We are a start-up that watches coastal water for ports and research institutes. Our crews of two work from slipways and beaches with no runway. They need a VTOL fixed-wing survey drone: an electric aircraft that rises and lands on the spot, and flies its survey lines on a wing while six cameras look straight down.

The first crews are waiting, so the first units cannot wait for long tooling. After that we expect 60 a year. It is a middle-priced product: a crew should be able to afford a spare.

One person changes the batteries in the field. One action from outside, clear of the propellers, must make every motor dead. If the motors lose their supply in flight, the aircraft must still glide under control.

The maker has a general workshop for metal, wood and plastics with machining, sheet work, welding, printing, forming and electronics assembly. Suppliers offer castings, mouldings, extrusions, stock composites and finishing. There is no composite lay-up room.

| Need | Target or limit |
|---|---|
| Payload | 3 kg, including six camera modules 25 mm square |
| Take-off mass, all in | 25 kg, our operators' licence class |
| Span, rigged | 4 m at most |
| Longest piece, packed | 1.7 m |
| Survey flight | 1 hour, at 25 m/s or less |
| Hover | 1 minute at each end of the flight |
| Supply | 44.4 V, to suit our chargers; 3.8 kW in hover |
| Gust | 4 g |
| Landing | 3 g; 1 m/s of sink |
| Ground | hard, or grass 50 mm high |
| Air | 0 to 40 °C, dry, salty |
| Rigging | two people, 15 minutes |

---

Sizes are in mm. x runs along the left wing, y aft, z up from the ground, with the origin amid the lift rotors.

## What one hour over water asks

- Weight is 25 × 9.81 = 245 N, so each of four lift rotors would carry 61 N.
- The wing has about 1.15 m². At 4 g an outer panel with 0.33 m² takes 981 × 0.33 / 1.15 = 280 N.
- A 3 g landing is about 750 N, or 188 N a leg.
- Two minutes at 3.8 kW use 127 Wh. The rest of the battery can go into the survey.

## Decisions

1. **Separate lift and cruise drives.** Tilting rotors would save motors, but each tilt joint would carry up to 110 N and be critical in every transition. Four fixed lift rotors and one pusher need no such joint. A nose propeller would sit ahead of the pitot and cameras; a pusher leaves the nose clear.

2. **Lift rotors of 635.** Rotors of 500 would raise the ideal hover power by 635 / 500 = 1.27. The discs stand at x ±580, y ±536. They clear the pod by about 135, and in plan the rear ones clear the wing's trailing edge by about 18. Each motor gives 110 N at 3.3 N m peak, so 61 N asks 1.8 N m, just its rating. A 2° outward lean adds 110 × sin 2° × 0.536 = 2.1 N m of yaw per rotor at full thrust.

3. **A pusher of 533 between the booms.** Its tips pass 342 − 266.5 = 75 above the ground. One of 600 would meet the rear lift rotors. By estimate it asks 3.1 N m at full throttle, against 2.0 rated and 3.6 peak, so full throttle is for short climbs.

4. **A wing in three pieces, split at x ±630.** A one-piece 3.6 m wing cannot be packed. Joints at x ±300 would make outer pieces of 1,755 with their joiners, and put the booms outside the joints. At 630 the outer piece is 1,425, and the lift rotors' loads stay out of the wing's field joints.

5. **Carbon tubes carry, thin skins shape.** Without lay-up, laminate shells are out. Formed ASA skins 0.95 thick give the section; plywood ribs and spruce stringers hold them. With the lift spread by area, the 29.9 × 26 joiner sees 280 N × 547 / 1,124 mm³ = 136 MPa at the joint. The 20 × 16 wing spar sees 214 × 437 / 464 = 202 MPa at the thick rib, from the lift outboard of it. The 34 × 30 centre spar governs: at the wing bolts, without relief from the booms' weight, it sees (280 × 1,139 + 192 × 285) / 1,520 = 246 MPa. Carbon tube, at some 500 MPa in compression, bears all three with reserve.

6. **Plug-in arms.** A 25 × 22 tube goes 80 deep into a printed saddle under the wing. At the front seam 110 N × 378 / 614 mm³ gives 68 MPa. One latch holds each arm. Its dowel sits high on the left boom and low on the right, so no arm fits the wrong side.

7. **An inverted V-tail across the booms.** A stabiliser with two fins would need more moving surfaces. Two panels at 35° with a 220 flat top give pitch and yaw from two servos, and tie the booms together.

8. **Servos at 1:1.** An aileron has about 0.051 m² and a 0.07 m chord. At 25 m/s, with a generous moment coefficient of 0.5, it asks 383 Pa × 0.051 × 0.07 × 0.5 = 0.7 N m. The servo gives 1.5 rated and 2.4 peak. The ruddervators are shorter, with a similar chord.

9. **Two packs, not one.** Two 22.2 V, 36 Ah packs in series give 1.6 kWh. Each weighs 4.25 kg; a single pack of 8.5 kg would be awkward through the hatch. Stops with three positions set the balance.

10. **A supply that fails in the right order.** The five controllers' limits add to 4 × 52 + 63 = 271 A, so the main fuse is 300 A. A pull-out link in the right flank, under the wing, cuts every drive. The avionics are tapped ahead of link and fuse, and two regulator boards back each other up. As the packs are in series, one that opens would silence both boards; so a backup battery of 22.2 V and 0.45 Ah sits on the rear leg yoke. The boards run from 18 V up, and at their full 2 × (8 × 3 + 5 × 3) = 78 W its 10 Wh last 10 × 0.85 × 60 / 78 = 6.5 minutes. Diodes at the boards' inputs keep it off the drives.

11. **Sprung legs.** Four bent 7075 blades put the feet about 507 apart across and 435 along. At 188 N the section through the screw holes sees 188 × 160 / 121 mm³ = 249 MPa, about half its yield.

12. **Air where the heat is.** Lift controllers sit on aluminium plates under the saddles. The cruise controller sits on a finned sink in the belly. A chin inlet airs the image processor.

## Making sixty a year

- **Pod, wing, tail and arm shells:** vacuum formed ASA, trimmed on the router. Each wing, tail and arm half runs past its parting line in the tool, then is cut back. Injection moulds would delay the first units and hardly pay at 60.
- **Fairings, saddles, control surfaces and sockets:** sintered PA12, without tools. Hollow pieces need openings for the powder; long surfaces are split to fit the printer.
- **Pod frames, most ribs, webs and the battery tray:** laser-cut plywood, all flat.
- **Motor mounts, collars, brackets and legs:** aluminium, machined or laser cut.
- **Bought:** carbon tubes, motors, controllers, lift rotors, servos, latches, packs and avionics.

## Leads through the joints

Power and signal leads rise to plugs under a cover on the wing, run behind the spar and drop into the saddles. Three phase leads run inside each arm. Tail servo leads run inside the rear tubes. At each field joint one connector half hangs on spare lead and is mated before the joint closes.

## From bench to beach

1. Bond frames, longerons and trays; fit boards, avionics and cameras while the skeleton is open.
2. Close the pod shells round it. Fit the cruise motor, heat sink, backup battery, deck cover and legs from outside.
3. Build each wing and tail panel in its lower skin, slide in the spars, then bond on the upper skin.
4. Close each arm round its tube and screw on its motor.
5. Bolt on the centre wing and saddles.
6. In the field: latch on arms and outer panels, then clamp and bolt the tail.
7. Plug in the backup battery under the deck cover: the avionics must wake on it alone. Then load the packs, shut the hatch, fit the propellers, and put the link in last. The backup feeds the avionics whenever the packs are out, so a freshly charged one goes in at every battery change; it is unplugged for packing.

For service, controllers, servos and motors unscrew from outside.

## Against the brief

The payload tray, the loss of weight, the link's pull cord, stronger legs, the outer wing's mends and the electronics' protection are not yet in the model that follows; all of them, and the blade gaps, hold up its release.

- **Payload 3 kg:** cameras and processor, 0.5 kg, have their seats. The other 2.5 kg has none yet: missed. It needs a tray near the balance point; only the shallow belly under the floors is free there, so the fit must be checked.
- **Mass 25 kg:** missed. The pieces add to about 27.0 kg without leads and with only 0.5 kg of payload. Airframe and packs must shed 27.0 + 2.5 − 25 = 4.5 kg, plus the weight of leads and payload tray; how is to be worked out.
- **Span:** met, 3.6 m of 4 m.
- **Longest piece:** met, 1.49 m of 1.7 m, the pod with its pitot.
- **One hour at 25 m/s or less:** to be tested. Estimates are 1.2 hours with the present packs, which lighter ones would shorten, and a stall at 18 m/s.
- **Hover time:** to be tested. At the present mass each lift motor needs 2.0 N m, and the front pair 2.3 with full payload, over the 1.8 rating but under the 3.3 that it bears for three minutes. The windings' heat must be measured at 40 °C.
- **Supply:** 44.4 V met. Hover takes about 92 A × 44.4 V = 4.1 kW: missed. At 25 kg it would be 4.1 × (25 / 27.0)^1.5 = 3.7 kW, so near the limit that it must be measured once the weight is off.
- **Gust, 4 g:** to be tested. The spars have reserve, but the outer wing's widest lower panel may wave when hot, and three ribs in each outer panel keep under 1 mm between a stringer notch and a bore. That panel needs another stringer, and those notches must move off the bores.
- **Landing:** to be tested. Legs should yield near 1.3 m/s; 3 g on two feet alone would bring them to yield, so wider or thicker blades have to be worked out for that case.
- **Grass:** met at rest, with 75 less 5 of sag = 70 under the propeller. Missed in a 3 g touchdown 3° nose-up, on the rear feet alone: the legs' spring takes about 2 × 15 = 30 and the tilt 23, which leaves 22. So the autopilot must be set to hold the pusher off through the landing hover until all feet are down; a still blade may dip into grass, and clears hard ground.
- **Air:** to be tested. Cooling air brings salt to the electronics, and one regulator carrying everything runs hot: the boards need a protective lacquer, and the regulators a heat sink.
- **Rigging:** to be tested. The tail and the propellers still need tools.
- **Battery change by one person:** met: 4.25 kg a pack, and latches, strap, stops, plugs and deck cover all work by hand.
- **Dead motors:** one link cuts all five, but reaching it under the wing means leaning in between turning rotors 2 × 536 − 635 = 437 apart: missed. The link needs a pull cord to the right wing tip, clear of all discs, that stays put in flight; its pull must be measured, lest it drag the aircraft toward the hand.
- **Glide:** met above the stall speed, for a fault in the drives' path and for an open pack. At 25 m/s and a glide of 1 in 10, the backup battery's 6.5 minutes cover 2.5 × 390 = 975 m of height. Missed in hover, from which no wing can glide; the handbook is to keep hover to ground or water clear of people, but this stays open until the buyer says whether hover may be excepted.
- **Volume and first units:** the processes suit 60 a year; lead time is to be tested.
- **Price:** not costed; parts and hours must be added up to show whether a crew can afford a spare.

Compactness costs clearance: the rear rotors pass about 16 over the arm latches and 17 from the pusher's disc. Blade and arm flex must be measured against both.

design.py (build123d, millimetres) builds the pieces and their assembly, and ends with product, the parts list, where each made piece names the folder of its shop programs. Its other words: bodies: what moves as one, the first standing still; joins: how the copies of a body hold; joints: a tree, each at 0 in the pose drawn; loops: pins that close a linkage; cables: drawn only; order: each copy with the way it comes from, and how far; show: about six seconds of the product at work; yearly: how many are made in a year; spec: the ratings, loads, sizes and flows of such a product; drives: what moves each axis; tools: tool points with their payload; balances: it walks, flies, swims or balances. Part 1 of 5:

FILE: design.py
"""VTOL fixed-wing survey drone: an electric quadplane with twin booms, a flat-topped inverted V-tail and a pusher.

+x runs along the left wing, +y aft, z up. Pod pieces are drawn about the aircraft's datum (on the ground, amid the lift
rotors), wing and tail pieces about their chord planes, and boom pieces about the boom's axis.
"""

import cmath
import math
from collections import defaultdict, namedtuple
from functools import cache

from build123d import *


BOND = 0.1  # glue line
RIM = 0.09  # half the glue line between two shells
PLY = 3  # webs and most ribs

# ---- Pod
POD_TIP = -765
POD = [  # y, half width, keel, chine, crown
    (-756, 12, 267, 279, 291), (-735, 30, 250, 283, 315), (-680, 63, 220, 294, 357), (-600, 98, 191, 310, 396),
    (-500, 125, 173, 330, 424), (-400, 139, 165, 348, 431), (-300, 144, 162, 365, 428), (-200, 145, 161, 377, 423),
    (-100, 143, 160, 380, 419), (50, 132, 162, 377, 410), (200, 111, 180, 368, 399), (350, 82, 226, 355, 392),
    (450, 60, 269, 347, 387), (520, 43, 300, 342, 384)]
POD_FRONT, POD_REAR, NOSE_Z, THRUST_Z = POD[0][0], POD[-1][0], POD[0][3], POD[-1][3]
POD_WALL = 1.35  # as formed from 2.25 mm sheet, with a plug
SILL_Y, SILL_Z, SILL_ANGLE = -675, 334, 9  # the plane that the hatch lies on
SILL = Pos(0, SILL_Y, SILL_Z) * Rot(SILL_ANGLE, 0, 0)
HATCH_LENGTH, HATCH_WALL, HATCH_GAP = 436, 1.1, 0.8
HATCH_LATCH, HATCH_CASE, HATCH_SCREWS = (54, -281), (10, 58, 12), [(0, 0), (0, 22)]  # x and y of the two spring latches, their cases, their screws
HATCH_KNOB, HATCH_STROKE, HATCH_SLOT, HATCH_BOLT = -10, 12, 6.5, (3, 42, -8.5)  # y of the knob; diameter, tip and height of the bolt
COAMING, COAMING_TOP, COAMING_END, SEAL = 4, -1, 428, 3
HATCHWAY, SEAL_W = [(26, 24), (58, 95), (84, 180), (88, 402)], 8  # half width and place along the sill
SHOULDER_FRONT, SHOULDER_REAR, SHOULDER_Z = -250, -168, 373
DECK_COVER = [(92, 203), (72, 340), (42, 470)]  # half width, y
DECK_WALL, DECK_LAP, DECK_INSERT = 1.5, 10, 9  # lap, and the lugs' depth under the screws' heads
DECK_SCREWS = [(side * x, y) for x, y in ((73, 226), (30, 436)) for side in (1, -1)]
DECK_HOLE = 4  # wide for M3, as both cover and ring are printed
DECK_BLISTER = (24, 56, 264, 290, 6)  # x0, x1, y0, y1, height
GNSS_Y, GNSS_SEAT, GNSS_POST, GNSS_POST_D, GNSS_D, GNSS_SCREW = 322, 396, 14, (38, 12), 70, 12
VENT, VENT_D = (420, 312), 22  # y and z of the cooling outlets
BUTTON, BUTTON_D, BUTTON_HOLE = (380, 318), 12, 13
BUTTON_SAG = 0.2  # of the shell under the nut
PITOT_D, PITOT_OUT, PITOT_IN, NOSE_BUSH = 8, 97, 24, 12
SEAM_W, SEAM_T = 24, 1.2  # strips behind the shells' seam
KEEL_STRIPS = {"A": (-386.5, -263.5), "B": (-256.5, -54.5), "C": (-14, 121.5)}
CHIN_INLET, CHIN_ROOF, OUTLET = (20, -632, -578), 203, (18, 410, 450)  # half width, front and rear of the air's ways in the belly
SINK, SINK_Y, SINK_FINS = (50, 96, 2.5), 250, (6, 9, 1.5, 10)  # the cruise controller's heat sink; count, pitch, thickness and height of its fins
SINK_SCREWS = [(x, y) for x in (18, -18) for y in (42, -42)]
MAIN_LINK, LINK_WELL = (-112, -88, 270), (34, 52)  # the floor of the main link's well in the right flank, and its mouth
FIREWALL_Y, STAY, STAY_ENDS = 480, 8, [(103, 121), (39, 500)]  # the firewall's front edge; square tubes that tie it to the rear frame

# ---- Inside the pod
FRAME_T = 6
FRAME_Y = [-503, -260, -51, 125]
FLOOR_Z, TRAY_T = 226, 4
TRAY_TOP = FLOOR_Z + TRAY_T
LONGERON, LONGERON_X = 12, 74
BATTERY, BATTERY_Y, BATTERY_LEADS = (80, 215, 115), -250, (6, -99)  # the leads leave its top, plus at +x
BACKUP, BACKUP_AT = (58, 38, 30), (41, 149)  # on the rear leg yoke, within reach under the deck cover
STRAP_Y, BRIDGE_Y, STRAP_W, STRAP_T = -312, -170, 25, 1.5
BRIDGE_T, BRIDGE_PLAY, BRIDGE_PAD, BRIDGE_RIB = 2.5, 0.5, (150, 14), (4, 19)
STOP, STOP_T, STOP_LENGTH, STOP_SCREW, STOP_PITCH = 20, 2, 110, (30, 12), 10
NUT_BAR = (34, 12, 5)
FUSE, FUSE_Y, FUSE_SCREW, FUSE_EAR = (60, 34, 28), -80, 36, 4
SMALL_FUSE, SMALL_FUSE_AT, AMMETER, AMMETER_AT = (36, 14, 12), (-45, 344), (40, 24, 18), (44, 343)
SOCKET, SOCKET_DEPTH, PLUG_DEPTH, SOCKET_PIN = (18, 38), 26, 32, 9.5  # anti-spark power connector; plus lies on the key's side
SOCKETS = [(110, 322), (-110, 322)]  # left pack, right pack
CAMERA_Y, CAMERA_PITCH, CAMERA_DEPTH = -435, 28, 16
RAIL, RAIL_Y, RAIL_SCREW, DAMPER_X, DAMPER_H = (122, 15, 4), 42, 54, 38, 10
RAIL_TOP, GUARD, GUARD_SCREWS = FLOOR_Z - 20, (62, 52), (52, 26)
WINDOW, WINDOW_Z = (100, 72), 180
RANGER_Y, INLET_D = -32, 34
BOARD_T, BOARD_Z = 1.6, 238
POWER_BOARD, POWER_BOARD_Y, POWER_HOLES = (130, 76), 19, (60, 33)
REGULATOR, REGULATOR_AT, REGULATOR_HOLES = (72, 56), (40, 90), (32, 24)
AVIONICS_Y, AVIONICS_Z, AVIONICS_POSTS, AUTOPILOT_DAMPERS = 88, 280, (84, 24), (54, 18)
AUTOPILOT, AUTOPILOT_Y, AUTOPILOT_SCREW, AUTOPILOT_PLATE = (90, 46, 24), 85, 36, 2
DRAIN_D, NOSE_LEADS = 8, (88, 261)
LANES = {"front +": 26, "front -": 34, "rear +": 44, "rear -": 52, "front signal": 66, "tail": 71, "aileron": 76, "rear signal": 81}  # y of each lead in the wing
LANE_X, DUCT = 20, (20, 88)

# ---- Legs
LEG_ROOT, LEG_SPLAY, LEG_T, LEG_BEND, LEG_TOE, PAD_T = (87, 175), 39, 5, 25, 26, 3
LEG_W = (44, 30)  # at the bracket and at the foot
LEG_SCREW, LEG_CLAMP = 11, 3
BRACKET_T, BRACKET_UP, BRACKET_DOWN, BRACKET_NECK = 12, 62, 20, 16
YOKE_MOUTH, YOKE_SCREWS = 31, (40, 54)  # up the leg
YOKE_DEPTH, YOKE_WALL, YOKE_FLANGE = 36, 9, 4

# ---- Wing and tail
Panel = namedtuple("Panel", "rows camber wall hinge bay spar spar_d ribs servo pushrod eyes throw", defaults=[None] * 9)
WING_Z, ROOT_X, JOINT_X, CAP_X, TIP_X = 395, 145, 630, 1715, 1800
WING = Pos(0, 0, WING_Z)
ROOT_FOIL, JOINT_FOIL = (-212, 200, 0.14), (-135, 200, 0.145)  # leading edge, trailing edge, thickness; the section is NACA 24xx
SKIN = 0.95  # as formed from 1 mm sheet
EDGE = 0.2  # half the room between the skins at the trailing edge
CENTRE = Panel(((-JOINT_X, *JOINT_FOIL), (-ROOT_X, *ROOT_FOIL), (ROOT_X, *ROOT_FOIL), (JOINT_X, *JOINT_FOIL)), 0.02, SKIN, ribs=(147, 280, 415))
OUTER = Panel(((JOINT_X, *JOINT_FOIL), (CAP_X, 37, 286, 0.12)), 0.02, SKIN, hinge=0.75, bay=(968, 1700), spar=((632, 30), (1708, 135)), spar_d=20,
              ribs=(750, 870, 964, 1095, 1245, 1400, 1555), servo=1180, pushrod=140, eyes=(1000, 1300, 1670), throw=20)
SOLID_RIBS = CENTRE.ribs[:2]  # without lightening holes: they hand the twist of the wing's nose to the centre box
AILERON_SPLIT = 1334  # two halves, to go into the printer
WING_TIP = [(1735, 46, 288, 0.93), (1755, 65, 289, 0.8), (1772, 96, 290, 0.62), (1785, 140, 291, 0.44), (1795, 200, 292, 0.26), (TIP_X, 262, 292, 0.12)]  # x, edges, height
TAIL_TOP_X, TAIL_SLOPE, TAIL_SPAN = 110, 35, 574
TAIL = Panel(((0, 984, 1207, 0.11), (TAIL_SPAN, 1008, 1268, 0.11)), 0, SKIN, hinge=0.7, bay=(32, 504), spar=((13, 1030), (550, 1054)), spar_d=12,
             ribs=(28, 160, 295, 430, 508), servo=389, pushrod=85, eyes=(70, 260, 470), throw=25)
TAIL_SKIN = (6, 552)  # along the panel, from the apex
RUDDERVATOR_SPLIT = 200  # two lengths, to go into the printer
SPIGOT = 14  # of printed ends in the skins
STRINGER = (3, 6)  # spruce; no panel of the upper skins buckles under 4 MPa, against 2.6 MPa at 4 g
CENTRE_STRINGERS = {1: (-145, -108, -72, -36, 34, 68, 100, 130, 160), -1: (-162, -124, -84, -42, 42, 84, 125, 151)}  # y at the root, upper and lower
STRINGERS = {  # panel, length, first and last station, and for each one its skin and its y at these stations
    "Centre stringer": (CENTRE, 412, ROOT_X + 0.5, 554, [(side, y, 0.7 * y if y < 0 else y) for side, row in CENTRE_STRINGERS.items() for y in row]),
    "Wing stringer": (OUTER, 1066, 632, 1700, [(1, -98, 62), (1, -60, 90), (1, -9, 114), (1, 22, 154), (1, 56, 180), (-1, -88, 70), (-1, 3, 154), (-1, 48, 180)]),
    "Root stringer": (OUTER, 337, 632, 965, [(1, 86, 106), (1, 126, 146), (1, 158, 183), (-1, -48, -3), (-1, 92, 118), (-1, 142, 168)]),
    "Tail stringer": (TAIL, 487, 26, 509, [(side, *ends) for side in (1, -1) for ends in ((1043, 1071), (1092, 1146))])}
NOSE_STRIP, NOSE_SPANS = (9, 0.9), {CENTRE: (ROOT_X + 1, 551), OUTER: (635, 1699), TAIL: (21, 537)}  # depth and wall of the strip behind the leading edge's seam
SPAR_BLOCK, SPAR_BLOCK_WALL = 30, 3.5
TAIL_JOINER = (10, 2, 40, 55)  # diameter, wall, bend radius and each leg
EYE_PLAY = (0.25, 2.5)  # to each side of the hinge eye that locates a surface, and of the others
SPAR_Y, SPAR_Z, SPAR_D = 0, 7, 34
JOINER_D, JOINER_LENGTH = 30, 510
REAR_SPAR_Y, REAR_SPAR_Z, REAR_SPAR_D, PIN_D, PIN_LENGTH = 115, 4, 10, 8, 50
WING_BOLT_X, WING_BRACKET, WING_BRACKET_SCREW = 38, (40, 16, 20), (13, -13)
WING_BOLTS = [(-40, -21, -12), (136, -9, 0)]  # y, underside and top of the pad
BOLT_BAR = 15  # over the front bolts' seats
WING_PLUG_X, WING_PLUG_T, WING_PLUG = 50, 8.2, (16, 8)  # mating face, thickness, lengths of socket and plug
WING_PLUGS = {"Lift": (16, (30, 48)), "Signal": (19, (73.5,))}  # width and y
COVER, COVER_LAP, COVER_WALL = (60, -62, 152), 7, 1.5  # half width, front, rear
WING_LATCH_Y, LATCH_W, LATCH_SHORT, LATCH_LONG, PAD_W = (-48, 98), 13, 32, 52, 16
KEEPER, KEEPER_SCREWS = 14, [(3.5, 10.5), (-3.5, 10.5)]
ARM_LATCH_W, ARM_PAD_W, ARM_KEEPER, ARM_KEEPER_SCREWS = 24, 26, 17, [(x, y) for x in (7, -7) for y in (9.4, 14.2)]
PLUG_D, PLUG_LENGTH, PLUG_WAY, LEAD_WAY = 12, 16, 18, 7  # round servo connector, the hole that its free half passes, and the one behind its fixed half
LIP, WEB, EYE_W, HINGE_D, END_GAP = 5.5, 15.5, 5, 3, 1.2  # skin's lip and rear web ahead of the hinge line
HORN, BALL_OUT, LINK = 20, 5.5, 18  # servo arm and horn; ball beside the arm's mid-plane; ball to the link's end
HORN_X = (-3.5, 1.5)  # the horn's faces, about the arm's mid-plane
SERVO_T, SERVO_Y, SERVO_X = 15, (-8, 28), (-35.5, -5.5)  # case, about the arm's hub
SERVO_BAY, SERVO_WALL, SERVO_ROOF, SERVO_COVER = (-46, 14, -17, 37), 2.5, 3, 1.5
SERVO_SCREWS = [(x, y) for x in (-41, 9) for y in (-12, 32)]

# ---- Booms
BOOM_X, BOOM_Z, ROTOR_Y, CANT = 580, 361, 536, 2
BOOM_NOSE, BOOM_WALL, SADDLE_LIP = 76, 1.15, -116
FRONT_ARM = ((-ROTOR_Y, 46, -18, 22), (-520, 45, -18, 22), (-480, 38, -18, 23), (-430, 30, -19, 25), (-340, 27, -19, 27), (-250, 27, -20, 28), (-200, 29, -20, 32), (-158, 33, -21, 43))  # y, half width, bottom, top
SADDLE = ((-158, 33, -21, 43), (-125, 39, -21, 54), (-90, 42, -21, 58), (-50, 42, -21, 54), (50, 42, -21, 45), (140, 38, -21, 38), (220, 32, -21, 37))
REAR_ARM = ((220, 32, -21, 37), (290, 28, -20, 31), (380, 27, -19, 27), (440, 31, -19, 25), (490, 41, -18, 23), (ROTOR_Y, 46, -18, 22), (575, 40, -18, 21), (620, 25, -17, 20), (670, 18, -17, 18), (728, 17, -17, 17))
ARM_TUBE, ARM_BORE, ARM_SOCKET, ARM_ROOT, ARM_TUBE_ENDS = 25, 22, 80, 62, (-570, 875)
ARM_LATCH = {-1: (44.5, 13), 1: (38.5, 4)}  # height and slope of the latch's seat, front and rear
PHASE_X, PHASE_PITCH, PHASE_PLUG, DOWEL_D, DOWEL_LENGTH = 19, 5, (8, 18, 12), 5, 20
DOWEL_Z = 5  # high on the left boom and low on the right, so that no arm fits the wrong side
ARM_LINER = {-1: (-598, -221, (-470, -345, -223)), 1: (283, 660, (285, 380, 470, 590, 658))}  # ends and formers
ARM_LAP, ARM_LAP_T = 7, 1
SADDLE_BOLT_X, SADDLE_BOLTS = 13, [(-35, -20), (98, -12)]  # y, and the seat under the chord plane
STRIP, STRIP_X = (3, 20), 26  # carbon strips that carry the arms' bending through the saddle
ESC, ESC_Y, ESC_SCREWS = (36, 60, 15), (-25, 102), [(0, 22), (0, -22)]
COOLER, COOLER_T, COOLER_SCREWS = (28, -66, 143), 2, [(x, y) for x in (24, -24) for y in (-52, 128)]
COLLAR_Y, COLLAR = REAR_ARM[-1][0], ((33, 32), (42, 40))  # diameter and length of its neck and its clamp
CLAMP_SCREW, CLAMP_SEAT, SLIT, NECK_SCREW = (17.5, 60), 5, 1.5, 16
TAIL_TUBE, TAIL_TUBE_Y, CROSS_BOLT_Y = 28, (762, 1110), 845
TAIL_LEAD_Y = 1140
APEX = Pos(TAIL_TOP_X, 0, BOOM_Z + (BOOM_X - TAIL_TOP_X) * math.tan(math.radians(TAIL_SLOPE))) * Rot(0, TAIL_SLOPE, 0)
TAIL_FOOT = (BOOM_X - TAIL_TOP_X) / math.cos(math.radians(TAIL_SLOPE))  # from the apex to the boom's axis

# ---- Drives
MOTOR_D, LIFT_H, CRUISE_H, SHAFT_D = 78, 34, 58, 10
MOTOR_SEAT, PLATE_D, PLATE_BORE, PLATE_T, CRUISE_PLATE_T, PLATE_PLAY = 23, 70, 16, 5, 8, 0.06
RING_SPIGOT, RING_SHOULDER, RING_TAP = (74, 16), (65, 3), 7.5  # diameter and length; depth of the radial threads
CRUISE_PORT, CRUISE_PORT_D = 17, 14  # for the leads and the air
GROMMET_BORE, GROMMET_LENGTH, GROMMET_FLANGE = 11, 8, (16, 1.5)
MOTOR_SCREWS, MOTOR_THREAD = [(17.5, 0), (0, 17.5), (-17.5, 0), (0, -17.5)], 7  # M4 on a 35 circle
BLOCK_Y, BLOCK_T, BLOCK_WALL, BLOCK_LUG, BLOCK_SCREW = 21, 8, 2, (22.5, 5.5), 19  # two blocks carry each lift motor
PLATE_SCREWS = [(x, y) for x in (BLOCK_SCREW, -BLOCK_SCREW) for y in (BLOCK_Y, -BLOCK_Y)]
LEADS_X, LEADS_Y, MOTOR_PLUG_Y = 28, (-19, -15, -11), 13  # where the phase leads leave a lift motor, and where their plug mates
ROTOR_SCREWS = [(11, 0), (0, 11), (-11, 0), (0, -11)]  # M3 on a 22 circle
ROTOR_HUB, ROTOR_CLAMP = 8, 3
ROTOR_BLADE = [(0, 36, 9, 0), (16, 34, 9, 0), (40, 36, 6, 16), (75, 54, 5, 20), (115, 62, 4.4, 16), (170, 57, 3.8, 12), (230, 46, 3, 9), (285, 34, 2.4, 7), (317.5, 22, 1.6, 6)]  # radius, chord, thickness, pitch angle
ROTOR_ANGLE = {(1, -1): -41, (1, 1): 33, (-1, -1): 94, (-1, 1): 125}
PUSHER_HUB, PUSHER_ANGLE, PUSHER_WASHER, WASHER_D, DRIVE_PIN = 20, 34, 4, (34, 29), 12
PUSHER_BLADE = [(0, 42, 22, 0), (18, 39, 22, 0), (45, 32, 15, 22), (80, 40, 9, 24), (125, 44, 7, 18), (175, 39, 5.5, 13), (225, 29, 4, 10), (255, 20, 3.2, 9), (266.5, 13, 2.6, 8.5)]  # 21 x 10 inch


# ---------------------------------------------------------------- Features

ADD, CUT, KEEP = Mode.ADD, Mode.SUBTRACT, Mode.INTERSECT
HERE, FAR = Location(), 2000


def facing(origin, z, x=None):
    """The place at origin whose z points along z."""
    return Plane(origin=origin, x_dir=x, z_dir=z).location


def sided(place, side):
    """A place on the left (1), or its mirror image on the right (-1) with its own x turned round."""
    plane = Plane(place)
    flip = lambda v: Vector(-v.X, v.Y, v.Z)
    return place if side > 0 else facing(flip(plane.origin), flip(plane.z_dir), -flip(plane.x_dir))


def point(place, x=0, y=0, z=0):
    return (place * Pos(x, y, z)).position


def corners(x, y):
    return [(x, y), (-x, y), (-x, -y), (x, -y)]


def block(x0, x1, y0, y1, z0, z1, mode=ADD, at=HERE, r=0):
    """A pad or pocket between these faces, with its upright corners rounded by r."""
    with BuildSketch(Plane(at * Pos((x0 + x1) / 2, (y0 + y1) / 2, min(z0, z1)))) as plan:
        RectangleRounded(abs(x1 - x0), abs(y1 - y0), r) if r else Rectangle(abs(x1 - x0), abs(y1 - y0))
    extrude(plan.sketch, abs(z1 - z0), mode=mode)


def posts(spots, d, z0, z1, mode=ADD, at=HERE):
    """Round bosses or holes along z."""
    with BuildSketch(Plane(at * Pos(0, 0, min(z0, z1)))) as plan:
        with Locations(*spots):
            Circle(d / 2)
    extrude(plan.sketch, abs(z1 - z0), mode=mode)


def along_x(spots, d, x0, x1, mode=ADD, at=HERE):
    """Round bosses or holes at (y, z)."""
    posts(spots, d, x0, x1, mode, at * Plane.YZ.location)


def along_y(spots, d, y0, y1, mode=ADD, at=HERE):
    """Round bosses or holes at (x, z)."""
    posts(spots, d, -y0, -y1, mode, at * Plane.XZ.location)


def prism(outline, z0, z1, mode=ADD, at=HERE, r=0):
    """A polygon, its corners rounded by r, extruded along z."""
    plane = Plane(at * Pos(0, 0, z0))
    with BuildSketch(plane) as plan:
        Polygon(*outline, align=None)
        if r:
            fillet(plan.vertices(), r)
    extrude(plan.sketch, z1 - z0, dir=plane.z_dir, mode=mode)


def turned(profile, mode=ADD, at=HERE):
    """A profile of (radius, z), revolved about z."""
    with BuildSketch(Plane(at * Plane.XZ.location)) as section:
        Polygon(*profile, align=None)
    revolve(section.sketch, Axis(at.position, Plane(at).z_dir), mode=mode)


def lead_in(d, mouth, size=0.8, mode=CUT):
    """The chamfer of a bore whose mouth looks along that place's z."""
    turned([(0, 0), (d / 2 + size, 0), (d / 2 - size, -2 * size), (0, -2 * size)], mode, mouth)


def teardrop(x, a, ra, b, rb):
    """The outline at x round two circles, whose centres are y + zj."""
    spot = lambda p: Vector(x, p.real, p.imag)
    way, turn = (b - a) / abs(b - a), cmath.exp(1j * math.acos((ra - rb) / abs(b - a)))
    up, down = way * turn, way / turn
    return Wire([Edge.make_three_point_arc(spot(a + ra * down), spot(a - ra * way), spot(a + ra * up)), Edge.make_line(spot(a + ra * up), spot(b + rb * up)),
                 Edge.make_three_point_arc(spot(b + rb * up), spot(b + rb * way), spot(b + rb * down)), Edge.make_line(spot(b + rb * down), spot(a + ra * down))])


def closed(*runs):
    """A closed outline: a spline through each run of points, and straight lines between the runs."""
    edges = []
    for run, following in zip(runs, [*runs[1:], runs[0]]):
        if len(run) > 1:
            edges.append(Edge.make_spline(run, parameters=list(range(len(run)))))
        if (run[-1] - following[0]).length > 1e-6:
            edges.append(Edge.make_line(run[-1], following[0]))
    return Wire(edges)


def other_hand(piece):
    with BuildPart() as twin:
        mirror(piece, Plane.YZ)
    return twin.part


def steps(a, b, count):
    return [a + (b - a) * k / count for k in range(count + 1)]


def solve(rising, low, high):
    """Where a rising function passes zero."""
    for _ in range(32):
        middle = (low + high) / 2
        low, high = (middle, high) if rising(middle) < 0 else (low, middle)
    return middle


def faired(rows, s):
    """The row at s on natural cubic splines through the rows, as a batten would lie."""
    knots, count = [row[0] for row in rows], len(rows)
    h = [b - a for a, b in zip(knots, knots[1:])]
    k = min(max(sum(knot <= s for knot in knots) - 1, 0), count - 2)
    b = (s - knots[k]) / h[k]
    a, out = 1 - b, []
    for values in list(zip(*rows))[1:]:
        bend, carry = [0.0] * count, [0.0] * count
        for i in range(1, count - 1):
            pivot = 2 * (h[i - 1] + h[i]) - h[i - 1] * carry[i - 1]
            carry[i] = h[i] / pivot
            bend[i] = (6 * ((values[i + 1] - values[i]) / h[i] - (values[i] - values[i - 1]) / h[i - 1]) - h[i - 1] * bend[i - 1]) / pivot
        for i in range(count - 2, 0, -1):
            bend[i] -= carry[i] * bend[i + 1]
        out.append(a * values[k] + b * values[k + 1] + ((a ** 3 - a) * bend[k] + (b ** 3 - b) * bend[k + 1]) * h[k] ** 2 / 6)
    return out


def bezier(poles, t):
    while len(poles) > 1:
        poles = [a + (b - a) * t for a, b in zip(poles, poles[1:])]
    return poles[0]


# ---------------------------------------------------------------- The pod's form

@cache
def pod_curves(y):
    """Half the section at y, as x + zj: deck, rounded chine and belly, with draft at crown and keel."""
    w, keel, chine, crown = faired([(math.sqrt(row[0] - POD_TIP), *row[1:]) for row in POD], math.sqrt(y - POD_TIP))
    corner, upper, lower = complex(1.01 * w, chine), complex(0.85 * w, chine + 0.55 * (crown - chine)), complex(0.9 * w, chine - 0.62 * (chine - keel))
    a, b = (corner + (p - corner) / abs(p - corner) * 0.06 * w for p in (upper, lower))
    return [[1j * crown, complex(0.5 * w, crown - 0.015 * w), upper, a], [a, corner, b], [b, lower, complex(0.85 * w, keel + 0.03 * w), 1j * keel]]


def pod_point(y, s, wall=0.0, plate=0.0):
    """The point at s (0 crown, 1.5 chine, 3 keel), wall under the skin; with plate, where a frame of that thickness still fits."""
    k = min(int(s), 2)
    here, next_to, t = pod_curves(y)[k], pod_curves(y + 0.01)[k], s - k
    way = bezier(here, t + 1e-4) - bezier(here, t - 1e-4)
    normal = 1j * way / abs(way)
    slope = ((bezier(next_to, t) - bezier(here, t)) / normal).real / 0.01
    return bezier(here, t) - normal * (wall * math.hypot(1, slope) + abs(slope) * plate / 2)


def pod_runs(y, wall=0.0, rim=0.0, plate=0.0):
    spots = [pod_point(y, s, wall, plate) for s in steps(0, 3, 24)]
    spots = [Vector(p.real if 0 < k < 24 else rim, y, p.imag) for k, p in enumerate(spots)]
    return [spots[:9], spots[8:17], spots[16:]]


def pod_ring(y, wall=0.0, plate=0.0):
    runs = pod_runs(y, wall, plate=plate)
    return closed(*runs, *[[Vector(-p.X, p.Y, p.Z) for p in run[::-1]] for run in runs[::-1]])


def pod_stations(y0, y1):
    a, b = math.sqrt(y0 - POD_TIP), math.sqrt(y1 - POD_TIP)
    return [s * s + POD_TIP for s in steps(a, b, max(5, round((b - a) / 0.9)))]


@cache
def pod_body(wall, y0, y1):
    return Solid.make_loft([pod_ring(y, wall) for y in pod_stations(y0, y1)])


def pod_x(y, z, wall=0.0):
    return pod_point(y, solve(lambda s: z - pod_point(y, s, wall).imag, 0, 3), wall).real


def pod_z(x, y, side=1, wall=0.0):
    """Height of the deck (1) or the belly (-1)."""
    at = lambda s: pod_point(y, s if side > 0 else 3 - s, wall)
    return at(solve(lambda s: at(s).real - abs(x), 0, 1.5)).imag


def sill_outline(z, wall, y0, y1, inset=0.0):
    """The pod's outline at z over the sill's plane, from y0 to y1 along it."""
    run = [Vector(pod_x(point(SILL, 0, y, z).Y, point(SILL, 0, y, z).Z, wall) - inset, y, z) for y in steps(y0, y1, 30)]
    return Face(closed(run, [Vector(-p.X, p.Y, p.Z) for p in run[::-1]]))


def deck_outline(inset=0.0):
    half = [(x - inset, y + inset * way) for (x, y), way in zip(DECK_COVER, (1, 0, -1))]
    return half + [(-x, y) for x, y in half[::-1]]


# ---------------------------------------------------------------- The form of wing and tail

def foil(panel, x, s, side, wall=0.0):
    """The point y + zj of the upper (1) or lower (-1) surface at s * s of the chord, wall under the skin."""
    def on_row(row):
        _, front, rear, thick = row

        def at(s):
            u, chord = s * s, rear - front
            half = 5 * thick * chord * (0.2969 * s - 0.126 * u - 0.3516 * u ** 2 + 0.2843 * u ** 3 - 0.1036 * u ** 4) + (panel.wall + EDGE) * u
            mean = panel.camber * chord * ((0.8 * u - u * u) / 0.16 if u < 0.4 else (0.2 + 0.8 * u - u * u) / 0.36)
            return complex(front + u * chord, mean + side * half)

        way = at(s + 1e-5) - at(s - 1e-5)
        return at(s) - side * 1j * way / abs(way) * wall

    k = min(max(sum(row[0] <= x for row in panel.rows) - 1, 0), len(panel.rows) - 2)
    a, b = panel.rows[k:k + 2]
    return on_row(a) + (on_row(b) - on_row(a)) * (x - a[0]) / (b[0] - a[0])


def foil_z(panel, x, y, side, wall=0.0):
    return foil(panel, x, solve(lambda s: foil(panel, x, s, side, wall).real - y, 0, 1), side, wall).imag


def foil_middle(panel, x, y):
    """The point half way between the skins, and half the thickness there."""
    top, bottom = foil_z(panel, x, y, 1), foil_z(panel, x, y, -1)
    return complex(y, (top + bottom) / 2), (top - bottom) / 2


def foil_run(panel, x, side, wall=0.0, to=1.0):
    return [Vector(x, p.real, p.imag) for p in (foil(panel, x, s, side, wall) for s in steps(0, math.sqrt(to), 18))]


def foil_ring(panel, x, wall=0.0, to=1.0, move=lambda p: p):
    upper, lower = ([move(p) for p in foil_run(panel, x, side, wall, to)] for side in (1, -1))
    return closed(lower[:0:-1] + upper)


def foil_stations(panel, x0, x1):
    return [x0, *(row[0] for row in panel.rows[1:-1] if x0 < row[0] < x1), x1]


@cache
def foil_body(panel, x0, x1, wall=0.0, to=1.0):
    return Solid.make_loft([foil_ring(panel, x, wall, to) for x in foil_stations(panel, x0, x1)], True)


def foil_half(panel, x0, x1, side, wall=0.0, run_off=4.0):
    """One side of the panel, running on past the chord plane with draft, as its tool does."""
    rings = []
    for x in foil_stations(panel, x0, x1):
        run = foil_run(panel, x, side, wall, 1 - wall / 300)
        rings.append(closed(run, [Vector(x, run[-1].Y + 0.3, -side * (run_off + wall))], [Vector(x, run[0].Y - 0.3, -side * (run_off + wall))]))
    return Solid.make_loft(rings, True)


def tip_ring(x, front, rear, height, wall=0.0, to=1.0):
    _, y0, y1, _ = OUTER.rows[-1]
    squeeze = lambda p: height + (max(height, 0.6) - height) * ((p.Y - y0) / (y1 - y0)) ** 8
    return foil_ring(OUTER, CAP_X, wall / height, to, lambda p: Vector(x, front + (p.Y - y0) * (rear - front) / (y1 - y0), p.Z * squeeze(p)))


def tail_top_body(wall=0.0, to=1.0, reach=TAIL_SKIN[0]):
    """The flat top with its two mitres, about the middle of its chord plane."""
    drop = Pos(0, 0, -APEX.position.Z) * APEX
    stub = lambda p: point(drop, *p)
    mitre = lambda p: Vector(TAIL_TOP_X + p.Z * math.tan(math.radians(TAIL_SLOPE / 2)), p.Y, p.Z)
    rings = [(1, reach, stub), (1, 0, mitre), (-1, 0, mitre), (-1, reach, stub)]
    return Solid.make_loft([foil_ring(TAIL, x, wall, to, lambda p: Vector(side * move(p).X, move(p).Y, move(p).Z)) for side, x, move in rings], True)


def line_frame(panel, a, b):
    """The place at a whose x runs to b; both are (x, y), half way between the skins."""
    start, end = (Vector(x, y, foil_middle(panel, x, y)[0].imag) for x, y in (a, b))
    way = (end - start).normalized()
    return facing(start, way.cross(Vector(0, 0, 1).cross(way)), way)


def on_line(line, x):
    """That line's place where it passes the station x."""
    return line * Pos((x - line.position.X) / Plane(line).x_dir.X, 0, 0)


@cache
def hinge_line(panel):
    return line_frame(panel, *[(x, foil(panel, x, math.sqrt(panel.hinge), 1).real) for x in panel.bay])


@cache
def spar_line(panel):
    return line_frame(panel, *panel.spar)


@cache
def servo_seat(panel):
    """The hub of the servo's arm: the servo lies flush with the lower skin."""
    ahead = on_line(hinge_line(panel), panel.servo) * Pos(0, -panel.pushrod, 0)
    skin = min(foil_z(panel, p.X, p.Y, -1) for p in (point(ahead, x, y) for x in SERVO_BAY[:2] for y in steps(*SERVO_BAY[2:], 4)))
    return ahead * Pos(0, 0, skin - 0.2 + SERVO_T / 2 - ahead.position.Z)


# ---------------------------------------------------------------- The form of booms and blades

def boom_size(rows, y, wall=0.0):
    """Half width, bottom and top at y; the front arm ends in a dome."""
    w, bottom, top = faired(rows, max(y, -ROTOR_Y))
    dome = math.sqrt(max(1 - (min(y + ROTOR_Y, 0) / (BOOM_NOSE - wall)) ** 2, 0))
    return (w - wall) * dome, (bottom + wall) * dome, (top - wall) * dome


def boom_poles(w, high):
    return [complex(w, 0), complex(w, 0.68 * high), complex(0.68 * w, high), 1j * high]


def boom_run(rows, y, side, wall=0.0):
    w, bottom, top = boom_size(rows, y, wall)
    quarter = [bezier(boom_poles(w, top if side > 0 else bottom), t) for t in steps(0, 1, 6)]
    return [Vector(p.real, y, p.imag) for p in quarter] + [Vector(-p.real, y, p.imag) for p in quarter[-2::-1]]


def boom_z(rows, x, y, side, wall=0.0):
    w, bottom, top = boom_size(rows, y, wall)
    poles = boom_poles(w, top if side > 0 else bottom)
    return bezier(poles, solve(lambda t: abs(x) - bezier(poles, t).real, 0, 1)).imag


def boom_ring(rows, y, wall=0.0):
    return closed(boom_run(rows, y, 1, wall), boom_run(rows, y, -1, wall)[::-1])


def boom_stations(y0, y1, wall=0.0):
    dome = [-ROTOR_Y - (BOOM_NOSE - wall) * math.cos(math.radians(a)) for a in (5, 12, 20, 30, 41, 53, 65, 77)] if y0 < -ROTOR_Y else []
    y0 = max(y0, -ROTOR_Y)
    return dome + steps(y0, y1, max(4, round((y1 - y0) / 18)))


@cache
def boom_body(rows, y0, y1, wall=0.0):
    return Solid.make_loft([boom_ring(rows, y, wall) for y in boom_stations(y0, y1, wall)])


def boom_half(rows, y0, y1, side, wall=0.0, run_off=4.0):
    """The upper or lower half, running on past the parting with draft, as its tool does."""
    runs, past = [boom_run(rows, y, side, wall) for y in boom_stations(y0, y1, wall)], -side * (run_off + wall)
    return Solid.make_loft([closed(run, [run[-1] + Vector(-0.3, 0, past)], [run[0] + Vector(0.3, 0, past)]) for run in runs])


def blade_section(rows, x, hand, count=16):
    """Points round a two-blade propeller at x: squarish at the hub, an aerofoil further out. Hand 1 turns anticlockwise and pulls along +z."""
    a, b = next((a, b) for a, b in zip(rows, rows[1:]) if abs(x) <= b[0] + 1e-6)
    chord, thick, angle = (u + (v - u) * (abs(x) - a[0]) / (b[0] - a[0]) for u, v in zip(a[1:], b[1:]))
    blade, lead = min(max(abs(x) - rows[1][0], 0) / (rows[3][0] - rows[1][0]), 1), math.copysign(1, x) * hand
    spots = []
    for t in steps(0, 2 * math.pi, count)[:-1]:
        c, s = math.cos(t), math.sin(t)
        full = 1 + (1 - blade) * 0.19 * math.sin(2 * t) ** 2
        p = complex(chord / 2 * c * full, thick / 2 * (s * full * (1 + 0.3 * blade * lead * c) + 0.6 * blade * (0.5 - c * c))) * cmath.exp(1j * lead * math.radians(angle))
        spots.append(Vector(x, p.real, p.imag))
    return spots


def blades(rows, hand):
    out = [rows[-1][0] * (0.5 * u + 1.3 * u * u - 0.8 * u ** 3) for u in steps(0, 1, 15)]
    sections = [blade_section(rows, x, hand) for x in [-x for x in out[:0:-1]] + out]
    return Solid.make_loft([closed(ring[:9], ring[8:] + ring[:1]) for ring in sections])


# ---------------------------------------------------------------- Pod: shells and covers

def leg_places():
    """Left front and left rear: the middle of the bracket's face under the leg; z runs up the leg."""
    return [Pos(LEG_ROOT[0], FRAME_Y[k] + way * (FRAME_T + LEG_W[0]) / 2, LEG_ROOT[1]) * Rot(0, -LEG_SPLAY, 0) for k, way in ((1, -1), (3, 1))]


def leg_openings():
    """x0, x1, y0, y1 of the openings that the brackets' necks pass"""
    for place in leg_places():
        def crossing(x, y, wall):
            at = lambda up: point(place, x, y, up)
            return at(solve(lambda up: at(up).Z - pod_z(at(up).X, at(up).Y, -1, wall), 0, BRACKET_UP)).X

        half = BRACKET_NECK / 2 + 2
        across = [crossing(x, y, wall) for x, wall in ((0, 0), (-BRACKET_T, POD_WALL)) for y in (-half, half)]
        yield math.floor(min(across) - 1), math.ceil(max(across) + 1), place.position.Y - half, place.position.Y + half


def wing_seat():
    """The edge of the shell under the wing."""
    return [Vector(-1, y + 1, WING_Z + foil_z(CENTRE, 0, y, -1) - 0.45) for y in steps(-120, ROOT_FOIL[1], 12)]


@cache
def flank_place(y, z):
    """On the left flank, with z out of it and y up."""
    out = Vector(2, pod_x(y - 1, z) - pod_x(y + 1, z), pod_x(y, z - 1) - pod_x(y, z + 1))
    return facing((pod_x(y, z), y, z), out, Vector(0, 0, 1).cross(out))


@cache
def sink_seat():
    """The heat sink's inner face, sunk into the belly; z points into the pod."""
    front, rear = (Vector(0, y, pod_z(0, y, -1)) for y in (SINK_Y - SINK[1] / 2, SINK_Y + SINK[1] / 2))
    return facing((front + rear) / 2, Vector(1, 0, 0).cross(rear - front), (1, 0, 0)) * Pos(0, 0, 4)


def belly_openings():
    """Outlines of the chin inlet, the outlet and the heat sink's recess"""
    w, h = SINK[0] / 2 + 1.5, SINK[1] / 2 + 2
    return [plan(HERE, -half, half, y0, y1) for half, y0, y1 in (CHIN_INLET, OUTLET)] + [plan(sink_seat() * Pos(0, 0, -3), -w, w, -h, h)]


def link_mouth(more=0.0):
    """y0, y1, z0, z1 of the main link's well."""
    return [middle + way * (size / 2 + more) for middle, size in zip(MAIN_LINK[1:], LINK_WELL) for way in (-1, 1)]


def deck_screw_places():
    return [Pos(x, y, round(pod_z(x, y) + 3.5)) for x, y in DECK_SCREWS]


@cache
def hatch_latch_seat():
    """The top of the left latch's case, under the hatch; y points aft."""
    (x, y), half = HATCH_LATCH, HATCH_CASE[1] / 2
    under = lambda dx, dy: Vector(x + dx, y + dy, pod_z(x + dx, y + dy, 1, HATCH_WALL + 0.08))
    along, across = under(0, half) - under(0, -half), under(1, 0) - under(-1, 0)
    return facing((under(0, half) + under(0, -half)) / 2, across.cross(along), along.cross(across.cross(along)))


def hatch_screw_places():
    """On the hatch's outside."""
    over = lambda p: p.Z - pod_z(p.X, p.Y)
    left = [hatch_latch_seat() * Pos(x, y, solve(lambda z: over(point(hatch_latch_seat(), x, y, z)), 0, 4)) for x, y in HATCH_SCREWS]
    return [sided(place, side) for side in (1, -1) for place in left]


def hatch_slots():
    """The two ends of each knob's slot, over the sill."""
    return [[point(SILL.inverse() * sided(hatch_latch_seat(), side), 0, y, 5.5) for y in (HATCH_KNOB, HATCH_KNOB - HATCH_STROKE)] for side in (1, -1)]


@cache
def pod_shell():
    rings = [closed(*pod_runs(y, 0, RIM), *[run[::-1] for run in pod_runs(y, POD_WALL, RIM)[::-1]]) for y in pod_stations(POD_FRONT, POD_REAR)]
    with BuildPart() as shell:
        add(Solid.make_loft(rings))
        block(0, HATCH_LENGTH, 0, 100, -1, 200, CUT, SILL * Plane.YZ.location, 2)
        seat = Face(closed([Vector(-1, SHOULDER_FRONT, 500)], [Vector(-1, SHOULDER_FRONT, SHOULDER_Z)], wing_seat(), [Vector(-1, wing_seat()[-1].Y, 500)]))
        extrude(seat.fillet_2d(2, seat.vertices().group_by(Axis.Y)[0].sort_by(Axis.Z)[:1]), 200, dir=(1, 0, 0), mode=CUT)
        prism(deck_outline(DECK_LAP), THRUST_Z, 500, CUT, r=8)
        block(-WINDOW[0] / 2 - 5, WINDOW[0] / 2 + 5, -WINDOW[1] / 2 - 5, WINDOW[1] / 2 + 5, 100, FLOOR_Z, CUT, Pos(0, CAMERA_Y), 10)
        posts([(0, RANGER_Y)], INLET_D, 100, FLOOR_Z, CUT)  # the drain, which the rangefinder looks through
        for outline in belly_openings():
            prism(outline, 100, 280, CUT, r=ROUTED)
        for opening in leg_openings():
            block(*opening, 100, FLOOR_Z, CUT, r=2.5)
        along_x([VENT], VENT_D, 10, 200, CUT)
    return shell.part


def make_left_pod_shell():
    with BuildPart() as shell:
        add(pod_shell())
        along_x([BUTTON], BUTTON_HOLE, 10, 200, CUT)
    return shell.part


def make_right_pod_shell():
    with BuildPart() as shell:
        add(other_hand(pod_shell()))
        block(*link_mouth(), -200, -10, CUT, Plane.YZ.location, 6)
    return shell.part


def make_hatch():
    with BuildPart() as hatch:
        block(-200, 200, HATCH_GAP, HATCH_LENGTH - HATCH_GAP, HATCH_GAP, 100)
        add(SILL.inverse() * pod_body(0, -720, -220), mode=KEEP)
        add(SILL.inverse() * pod_body(HATCH_WALL, -720, -220), mode=CUT)
        for a, b in hatch_slots():
            with BuildSketch():
                SlotCenterPoint(tuple((a + b) / 2)[:2], tuple(a)[:2], HATCH_SLOT)
            extrude(amount=100, mode=CUT)
        for place in hatch_screw_places():
            posts([(0, 0)], 2.4, -4, 2, CUT, SILL.inverse() * place)
    return hatch.part


def sill_ring(z0, z1, wall, y0, y1, inset=0.0):
    """A flat ring round the hatch's opening"""
    with BuildPart() as ring:
        extrude(Pos(0, 0, -z1) * sill_outline(z1, wall, y0, y1, inset), z1 - z0, dir=(0, 0, 1))
        prism(HATCHWAY + [(-x, y) for x, y in HATCHWAY[::-1]], -1, 10, CUT, r=6)
    return ring.part


HATCH_FLOOR = COAMING_TOP + 0.7 * SEAL  # the seal is squeezed by 30%


def make_coaming():
    return sill_ring(COAMING_TOP - COAMING, COAMING_TOP, POD_WALL + BOND, -12, COAMING_END)


def make_hatch_seal():
    """A narrow strip, so that the hatch shuts lightly."""
    half = [(x + SEAL_W, y + way * SEAL_W) for (x, y), way in zip(HATCHWAY, (-1, 0, 0, 1))]
    with BuildPart() as seal:
        add(sill_ring(COAMING_TOP, COAMING_TOP + SEAL, POD_WALL, 8, COAMING_END, 3))
        prism(half + [(-x, y) for x, y in half[::-1]], -1, 10, KEEP, r=8)
    return seal.part


def make_hatch_frame():
    return sill_ring(HATCH_FLOOR, HATCH_FLOOR + PLY, HATCH_WALL + 0.18, 4, COAMING_END)


def make_hatch_tongue():
    """Its wedge goes under the coaming and draws the hatch's nose down"""
    under = COAMING_TOP - COAMING - HATCH_FLOOR - BOND
    with BuildPart() as tongue:
        profile = [(10, PLY + BOND), (24.1, PLY + BOND), (24.1, under), (19, under - 5), (19, under - 6.5), (28, under - 6.5), (28, PLY + 2.5), (10, PLY + 2.5)]
        prism(profile, -12, 12, at=Plane.YZ.location)
    return tongue.part


def make_shoulder():
    """The fairing between hatch and wing, where the deck blends into the leading edge."""
    def height(x, y):
        wing = WING_Z + foil_z(CENTRE, 0, max(y, ROOT_FOIL[0] + 1), 1) + 3 * min(y - ROOT_FOIL[0] - 1, 0)
        deck, blend = pod_z(min(x, pod_point(y, 1.5).real - 0.3), y), 1 + 0.45 * (SHOULDER_REAR - y)
        return max(max(wing, deck) + max(blend - abs(wing - deck), 0) ** 2 / (4 * blend), SHOULDER_Z + 2.5)

    def body(half, y0, y1, floor, wall):
        stations = [half * (1.35 * u - 0.35 * u ** 3) for u in steps(-1, 1, 24)]
        return Solid.make_loft([closed([Vector(x, y, height(x, y) - wall) for y in steps(y0, y1, 20)], [Vector(x, y1, floor)], [Vector(x, y0, floor)]) for x in stations])

    with BuildPart() as shoulder:
        add(body(ROOT_X - 0.3, SHOULDER_FRONT + 0.2, SHOULDER_REAR - 0.3, SHOULDER_Z + BOND, 0))
        add(body(ROOT_X - 9, SHOULDER_FRONT + 9, SHOULDER_REAR - 1.6, SHOULDER_Z - 1, 1.6), mode=CUT)
        block(-200, 200, 0, HATCH_LENGTH, 0, 100, CUT, SILL)
        prism([(-95, SHOULDER_Z - 9), (95, SHOULDER_Z - 9), (95, SHOULDER_Z + 22), (-95, SHOULDER_Z + 22)], -SHOULDER_FRONT - 12, -SHOULDER_FRONT + 1, CUT, Plane.XZ.location, 6)
        block(-200, 200, -1.5, 1.5, -1.5, 1.5, CUT, Pos(0, SHOULDER_FRONT, SHOULDER_Z) * Rot(45, 0, 0))
        for side in (1, -1):  # clears the routed corners of the wing's notch
            prism([(side * (ROOT_X - 3), SHOULDER_REAR + 0.5), (side * (ROOT_X + 1), SHOULDER_REAR + 0.5), (side * (ROOT_X + 1), SHOULDER_REAR - 3.5)], SHOULDER_Z - 1, 500, CUT)
        for side in (1, -1):  # for the hatch's bolts
            along_y([(0, HATCH_BOLT[2])], HATCH_BOLT[0] + 0.2, 0, HATCH_BOLT[1] + 2, CUT, sided(hatch_latch_seat(), side))
    return shoulder.part


def make_deck_cover():
    with BuildPart() as blister:
        block(*DECK_BLISTER[:4], THRUST_Z, 500, r=4)
        add(pod_body(-DECK_WALL - DECK_BLISTER[4], 190, 490), mode=KEEP)
    with BuildPart() as cover:
        prism(deck_outline(), THRUST_Z, 500, r=12)
        add(pod_body(-DECK_WALL, 190, 490), mode=KEEP)
        posts([(0, GNSS_Y)], 40, GNSS_SEAT - 12, GNSS_SEAT)
        add(blister.part)
        add(pod_body(-0.03, 190, 490), mode=CUT)
        for place in deck_screw_places():
            posts([(0, 0)], 8, -DECK_INSERT, 0, at=place)
        posts([(0, GNSS_Y)], 36, GNSS_SEAT - 6, GNSS_SEAT - 1)
        posts(DECK_SCREWS, DECK_HOLE, THRUST_Z, 500, CUT)
        posts([(side * GNSS_SCREW, GNSS_Y) for side in (1, -1)], 3.4, THRUST_Z, 500, CUT)
        posts([(0, GNSS_Y)], 12, THRUST_Z, 500, CUT)
    return cover.part


def make_deck_ring():
    with BuildPart() as ring:
        prism(deck_outline(), THRUST_Z, 500, r=12)
        prism(deck_outline(DECK_LAP + 1), THRUST_Z, 500, CUT, r=8)
        add(pod_body(POD_WALL + 4, 190, 490), mode=CUT)
        for place in deck_screw_places():
            posts([(0, 0)], 20, -DECK_INSERT - 5, 5, at=place)
            posts([(0, 0)], 11, -DECK_INSERT, 5, CUT, place)
        add(pod_body(POD_WALL + BOND, 190, 490), mode=KEEP)
        posts(DECK_SCREWS, 4, THRUST_Z, 500, CUT)
    return ring.part


def make_antenna_post():
    with BuildPart() as post:
        r, bore = (d / 2 for d in GNSS_POST_D)
        turned([(bore, 0), (r, 0), (r, GNSS_POST - 0.5), (r - 0.5, GNSS_POST), (bore, GNSS_POST)])
        posts([(side * GNSS_SCREW, 0) for side in (1, -1)], 3.4, 0, GNSS_POST, CUT)
    return post.part


NOSE_CONE = [(12.5, 0), (12.5, 0.5), (9.5, 7), (5.5, NOSE_BUSH)]
NOSE_SCREW, NOSE_SPIGOT = 4.5, (17, 8)


def make_nose_bush():
    with BuildPart() as bush:
        d, length = NOSE_SPIGOT
        turned([(PITOT_D / 2, -length), (d / 2, -length), (d / 2, 0), *NOSE_CONE, (PITOT_D / 2, NOSE_BUSH)])
        along_y([(0, NOSE_SCREW)], 3, -20, 0, CUT)  # M3 set screw
    return bush.part


def lining(y0, y1):
    """What lies on the shells' inside from y0 to y1, as thick as a seam's strip."""
    with BuildPart() as layer:
        add(pod_body(POD_WALL + BOND, y0, y1))
        add(pod_body(POD_WALL + BOND + SEAM_T, y0 - 1, y1 + 1), mode=CUT)
    return layer.part


def make_keel_strip(y0, y1):
    """Both shells lap onto it"""
    with BuildPart() as strip:
        block(-SEAM_W / 2, SEAM_W / 2, y0, y1, 100, FLOOR_Z)
        add(lining(y0 - 2, y1 + 2), mode=KEEP)
    return strip.part

def make_chin_strip():
    """It laps the nose's seams, and forms the forward-facing inlet that airs the processor"""
    (w, y0, y1), front, rear = CHIN_INLET, POD_FRONT + 12, FRAME_Y[0] - FRAME_T / 2 - 0.5
    with BuildPart() as duct:
        block(-w - 1.5, w + 1.5, y0 - 4, y1 + 6, 100, CHIN_ROOF + 1.5)
        block(-w, w, y0, y1 + 7, 100, CHIN_ROOF, CUT)
        add(pod_body(POD_WALL + SEAM_T / 2, y0 - 10, y1 + 10), mode=KEEP)
    with BuildPart() as strip:
        block(-SEAM_W / 2, SEAM_W / 2, front, rear, 100, NOSE_Z)
        block(-SEAM_W / 2, SEAM_W / 2, front, SILL_Y - 46, NOSE_Z, 500)
        block(-60, 60, front, front + 8, 100, 500)
        block(-w - 10, w + 10, y0 - 10, y1 + 10, 100, NOSE_Z, r=8)
        block(-w + 0.3, w - 0.3, y0 + 0.3, y1, 100, NOSE_Z, CUT)
        add(lining(front - 2, rear + 2), mode=KEEP)
        add(duct.part)
    return strip.part


def make_sink_bezel():
    """It laps the tail cone's keel, rings the air outlet and seats the heat sink"""
    (w, h), seat, front, rear = (SINK[0] / 2, SINK[1] / 2), sink_seat(), FRAME_Y[3] + FRAME_T / 2 + 0.5, FIREWALL_Y - 0.5
    with BuildPart() as frame:
        block(-w - 3, w + 3, -h - 3, h + 3, -10, 2, at=seat, r=3)
        posts(SINK_SCREWS, 7.5, 0, 8, at=seat)
        add(pod_body(POD_WALL + SEAM_T / 2, SINK_Y - 60, SINK_Y + 60), mode=KEEP)
    with BuildPart() as bezel:
        block(-SEAM_W / 2, SEAM_W / 2, front, rear, 100, 300)
        block(-w - 11, w + 11, SINK_Y - h - 10, SINK_Y + h + 10, 100, 300, r=8)
        block(-OUTLET[0] - 9, OUTLET[0] + 9, OUTLET[1] - 9, OUTLET[2] + 9, 100, 300, r=8)
        prism(belly_openings()[1], 100, 300, CUT, r=ROUTED)
        add(lining(front - 2, rear + 2), mode=KEEP)
        add(frame.part)
        block(-w - 0.4, w + 0.4, -h - 0.4, h + 0.4, -12, 0, CUT, seat)
        block(-ESC[0] / 2 - 1, ESC[0] / 2 + 1, -ESC[1] / 2 - 7, ESC[1] / 2 + 7, -1, 3, CUT, seat, 2)
        posts(SINK_SCREWS, 2.3, 0, 8, CUT, seat)
    return bezel.part


def sink_section():
    """The heat sink's extruded section, as (x, z): its fins stand in the airstream."""
    (w, _, t), (count, pitch, fin, high) = SINK, SINK_FINS
    fins = [(pitch * (k - (count - 1) / 2) + dx, -t - dz) for k in range(count) for dx, dz in ((-fin / 2, 0), (-fin / 2, high), (fin / 2, high), (fin / 2, 0))]
    return [(w / 2, 0), (-w / 2, 0), (-w / 2, -t), *fins, (w / 2, -t)]


def make_heat_sink():
    """About 1 K/W in flight: the cruise controller warms by 20 K in cruise and 55 K at its limit"""
    with BuildPart() as sink:
        prism(sink_section(), -SINK[1] / 2, SINK[1] / 2, at=Plane.XZ.location)
        posts(SINK_SCREWS + ESC_SCREWS, 3.4, -SINK[2], 0, CUT)
    return sink.part


def make_link_well():
    """It holds the main link's socket where a hand reaches it from outside, under the wing and clear of all five discs"""
    (floor, y, z), side = MAIN_LINK, Plane.YZ.location
    with BuildPart() as well:
        block(*link_mouth(11), -200, -60, at=side, r=12)
        add(pod_body(POD_WALL + 2, y - 40, y + 40), mode=CUT)
        block(*link_mouth(2), -200, floor + 2.5, at=side, r=8)
        block(-SOCKET[0] / 2 - 2, SOCKET[0] / 2 + 2, -SOCKET[1] / 2 - 2, SOCKET[1] / 2 + 2, floor, floor + 12, at=Pos(0, y, z) * side, r=2)
        add(pod_body(POD_WALL + BOND, y - 40, y + 40), mode=KEEP)
        block(*link_mouth(), -200, floor, CUT, side, 6)
        block(-SOCKET[0] / 2 - BOND, SOCKET[0] / 2 + BOND, -SOCKET[1] / 2 - BOND, SOCKET[1] / 2 + BOND, floor, 0, CUT, Pos(0, y, z) * side)
    return well.part


def make_window_bezel():
    w, h = WINDOW[0] / 2, WINDOW[1] / 2
    belly = lambda wall: Pos(0, -CAMERA_Y, -WINDOW_Z) * pod_body(wall, CAMERA_Y - 60, CAMERA_Y + 60)
    with BuildPart() as bezel:
        block(-w - 12, w + 12, -h - 12, h + 12, -25, 25, r=14)
        add(belly(POD_WALL + 2), mode=CUT)
        block(-w - 2.5, w + 2.5, -h - 2.5, h + 2.5, -25, 2, r=8)
        add(belly(POD_WALL + BOND), mode=KEEP)
        block(-w - BOND, w + BOND, -h - BOND, h + BOND, -25, 0, CUT, r=6)
        block(-w + 5, w - 5, -h + 5, h - 5, -3, 40, CUT, r=4)
    return bezel.part


def make_window():
    with BuildPart() as pane:
        block(-WINDOW[0] / 2 + 0.3, WINDOW[0] / 2 - 0.3, -WINDOW[1] / 2 + 0.3, WINDOW[1] / 2 - 0.3, -2, 0, r=6)
    return pane.part


# ---------------------------------------------------------------- Pod: frames, trays and legs

def wing_bracket_places():
    """The top of each bracket at its bolt; its -y face lies on the frame."""
    return [WING * Pos(side * WING_BOLT_X, y, seat) for y, seat, _ in WING_BOLTS for side in (1, -1)]


def frame_screws(k):
    """(x, z) of the screws through frame k: of the leg yoke, and of the wing brackets."""
    legs = [point(leg_places()[k // 2], -BRACKET_T / 2, 0, up) for up in YOKE_SCREWS] if k % 2 else []
    wing = [point(place, side * WING_BRACKET_SCREW[0], 0, WING_BRACKET_SCREW[1]) for place in wing_bracket_places()[2 * k - 4:2 * k - 2] for side in (1, -1)] if k > 1 else []
    return [(side * p.X, p.Z) for side in (1, -1) for p in legs], [(p.X, p.Z) for p in wing]


PROCESSOR, PROCESSOR_Z, PROCESSOR_SCREWS, AIRSPEED_AT = (110, 84, 32), 282, (46, 34), (88, 290)
PROCESSOR_FAN = (60, 15)


def frame_top(k):
    y = FRAME_Y[k] - FRAME_T / 2
    if k < 2:
        return SILL_Z + (y - SILL_Y) * math.tan(math.radians(SILL_ANGLE)) + (COAMING_TOP - COAMING) / math.cos(math.radians(SILL_ANGLE)) - 0.03
    return WING_Z + foil_z(CENTRE, 0, y, -1) - 0.5


def pod_frame(k, opening):
    """Frame k, in x and z; opening: the corners of its window's left half."""
    with BuildPart() as frame:
        extrude(Plane.XZ.offset(-FRAME_Y[k]).to_local_coords(Face(pod_ring(FRAME_Y[k], POD_WALL + BOND, FRAME_T))), FRAME_T / 2, both=True)
        block(-200, 200, frame_top(k), 500, -5, 5, CUT)
        prism(opening + [(-x, z) for x, z in opening[::-1]], -5, 5, CUT, r=6)
        if k:
            block(-opening[0][0], opening[0][0], FLOOR_Z, FLOOR_Z + 8, -5, 5, CUT)  # the tray's seat
        for side in (1, -1):
            block(-LONGERON / 2 - BOND, LONGERON / 2 + BOND, -LONGERON - BOND, BOND, -5, 5, CUT, Pos(side * LONGERON_X, FLOOR_Z))
        posts([(0, pod_z(0, FRAME_Y[k], -1) + 3)], DRAIN_D, -5, 5, CUT)
        posts(sum(frame_screws(k), []) or [(x, PROCESSOR_Z + z) for x, z in corners(*PROCESSOR_SCREWS)], 4.5, -5, 5, CUT)
    return frame.part


def make_nose_frame():
    with BuildPart() as frame:
        add(pod_frame(0, [(36, 245), (36, 328)]))
        posts([AIRSPEED_AT, NOSE_LEADS], 14, -5, 5, CUT)
        block(-98, -62, 250, 335, -5, 5, CUT, r=12)
        block(-45, 45, 195, 232, -5, 5, CUT, r=12)
    return frame.part


def make_front_leg_frame():
    with BuildPart() as frame:
        add(pod_frame(1, [(89, FLOOR_Z), (89, 372)]))
        for x, z in SOCKETS:
            block(-SOCKET[0] / 2 - BOND, SOCKET[0] / 2 + BOND, -SOCKET[1] / 2 - BOND, SOCKET[1] / 2 + BOND, -5, 5, CUT, Pos(x, z))
    return frame.part


def make_front_wing_frame():
    """The pod hangs from the wing by its top bar."""
    with BuildPart() as frame:
        add(pod_frame(2, [(90, FLOOR_Z), (94, 250), (94, 322)]))
        block(-55, 55, 182, 210, -5, 5, CUT, r=12)
    return frame.part


def stay_line():
    """The left stay's front end; z runs along it."""
    a, b = (Vector(x, y, THRUST_Z) for x, y in STAY_ENDS)
    return facing(a, b - a, (0, 0, 1))


def make_rear_wing_frame():
    way = Plane(stay_line()).z_dir
    x, wide = STAY_ENDS[0][0] + (FRAME_Y[3] - STAY_ENDS[0][1]) * way.X / way.Y, (STAY - FRAME_T * way.X) / way.Y / 2 + BOND
    with BuildPart() as frame:
        add(pod_frame(3, [(34, FLOOR_Z), (80, 262), (88, 350)]))
        block(-38, 38, 188, 212, -5, 5, CUT, r=10)
        for side in (1, -1):
            block(-wide, wide, -STAY / 2 - BOND, STAY / 2 + BOND, -5, 5, CUT, Pos(side * x, THRUST_Z))
    return frame.part


THRUST = facing((0, POD_REAR, THRUST_Z), (0, 1, 0), (1, 0, 0))  # the firewall's rear face
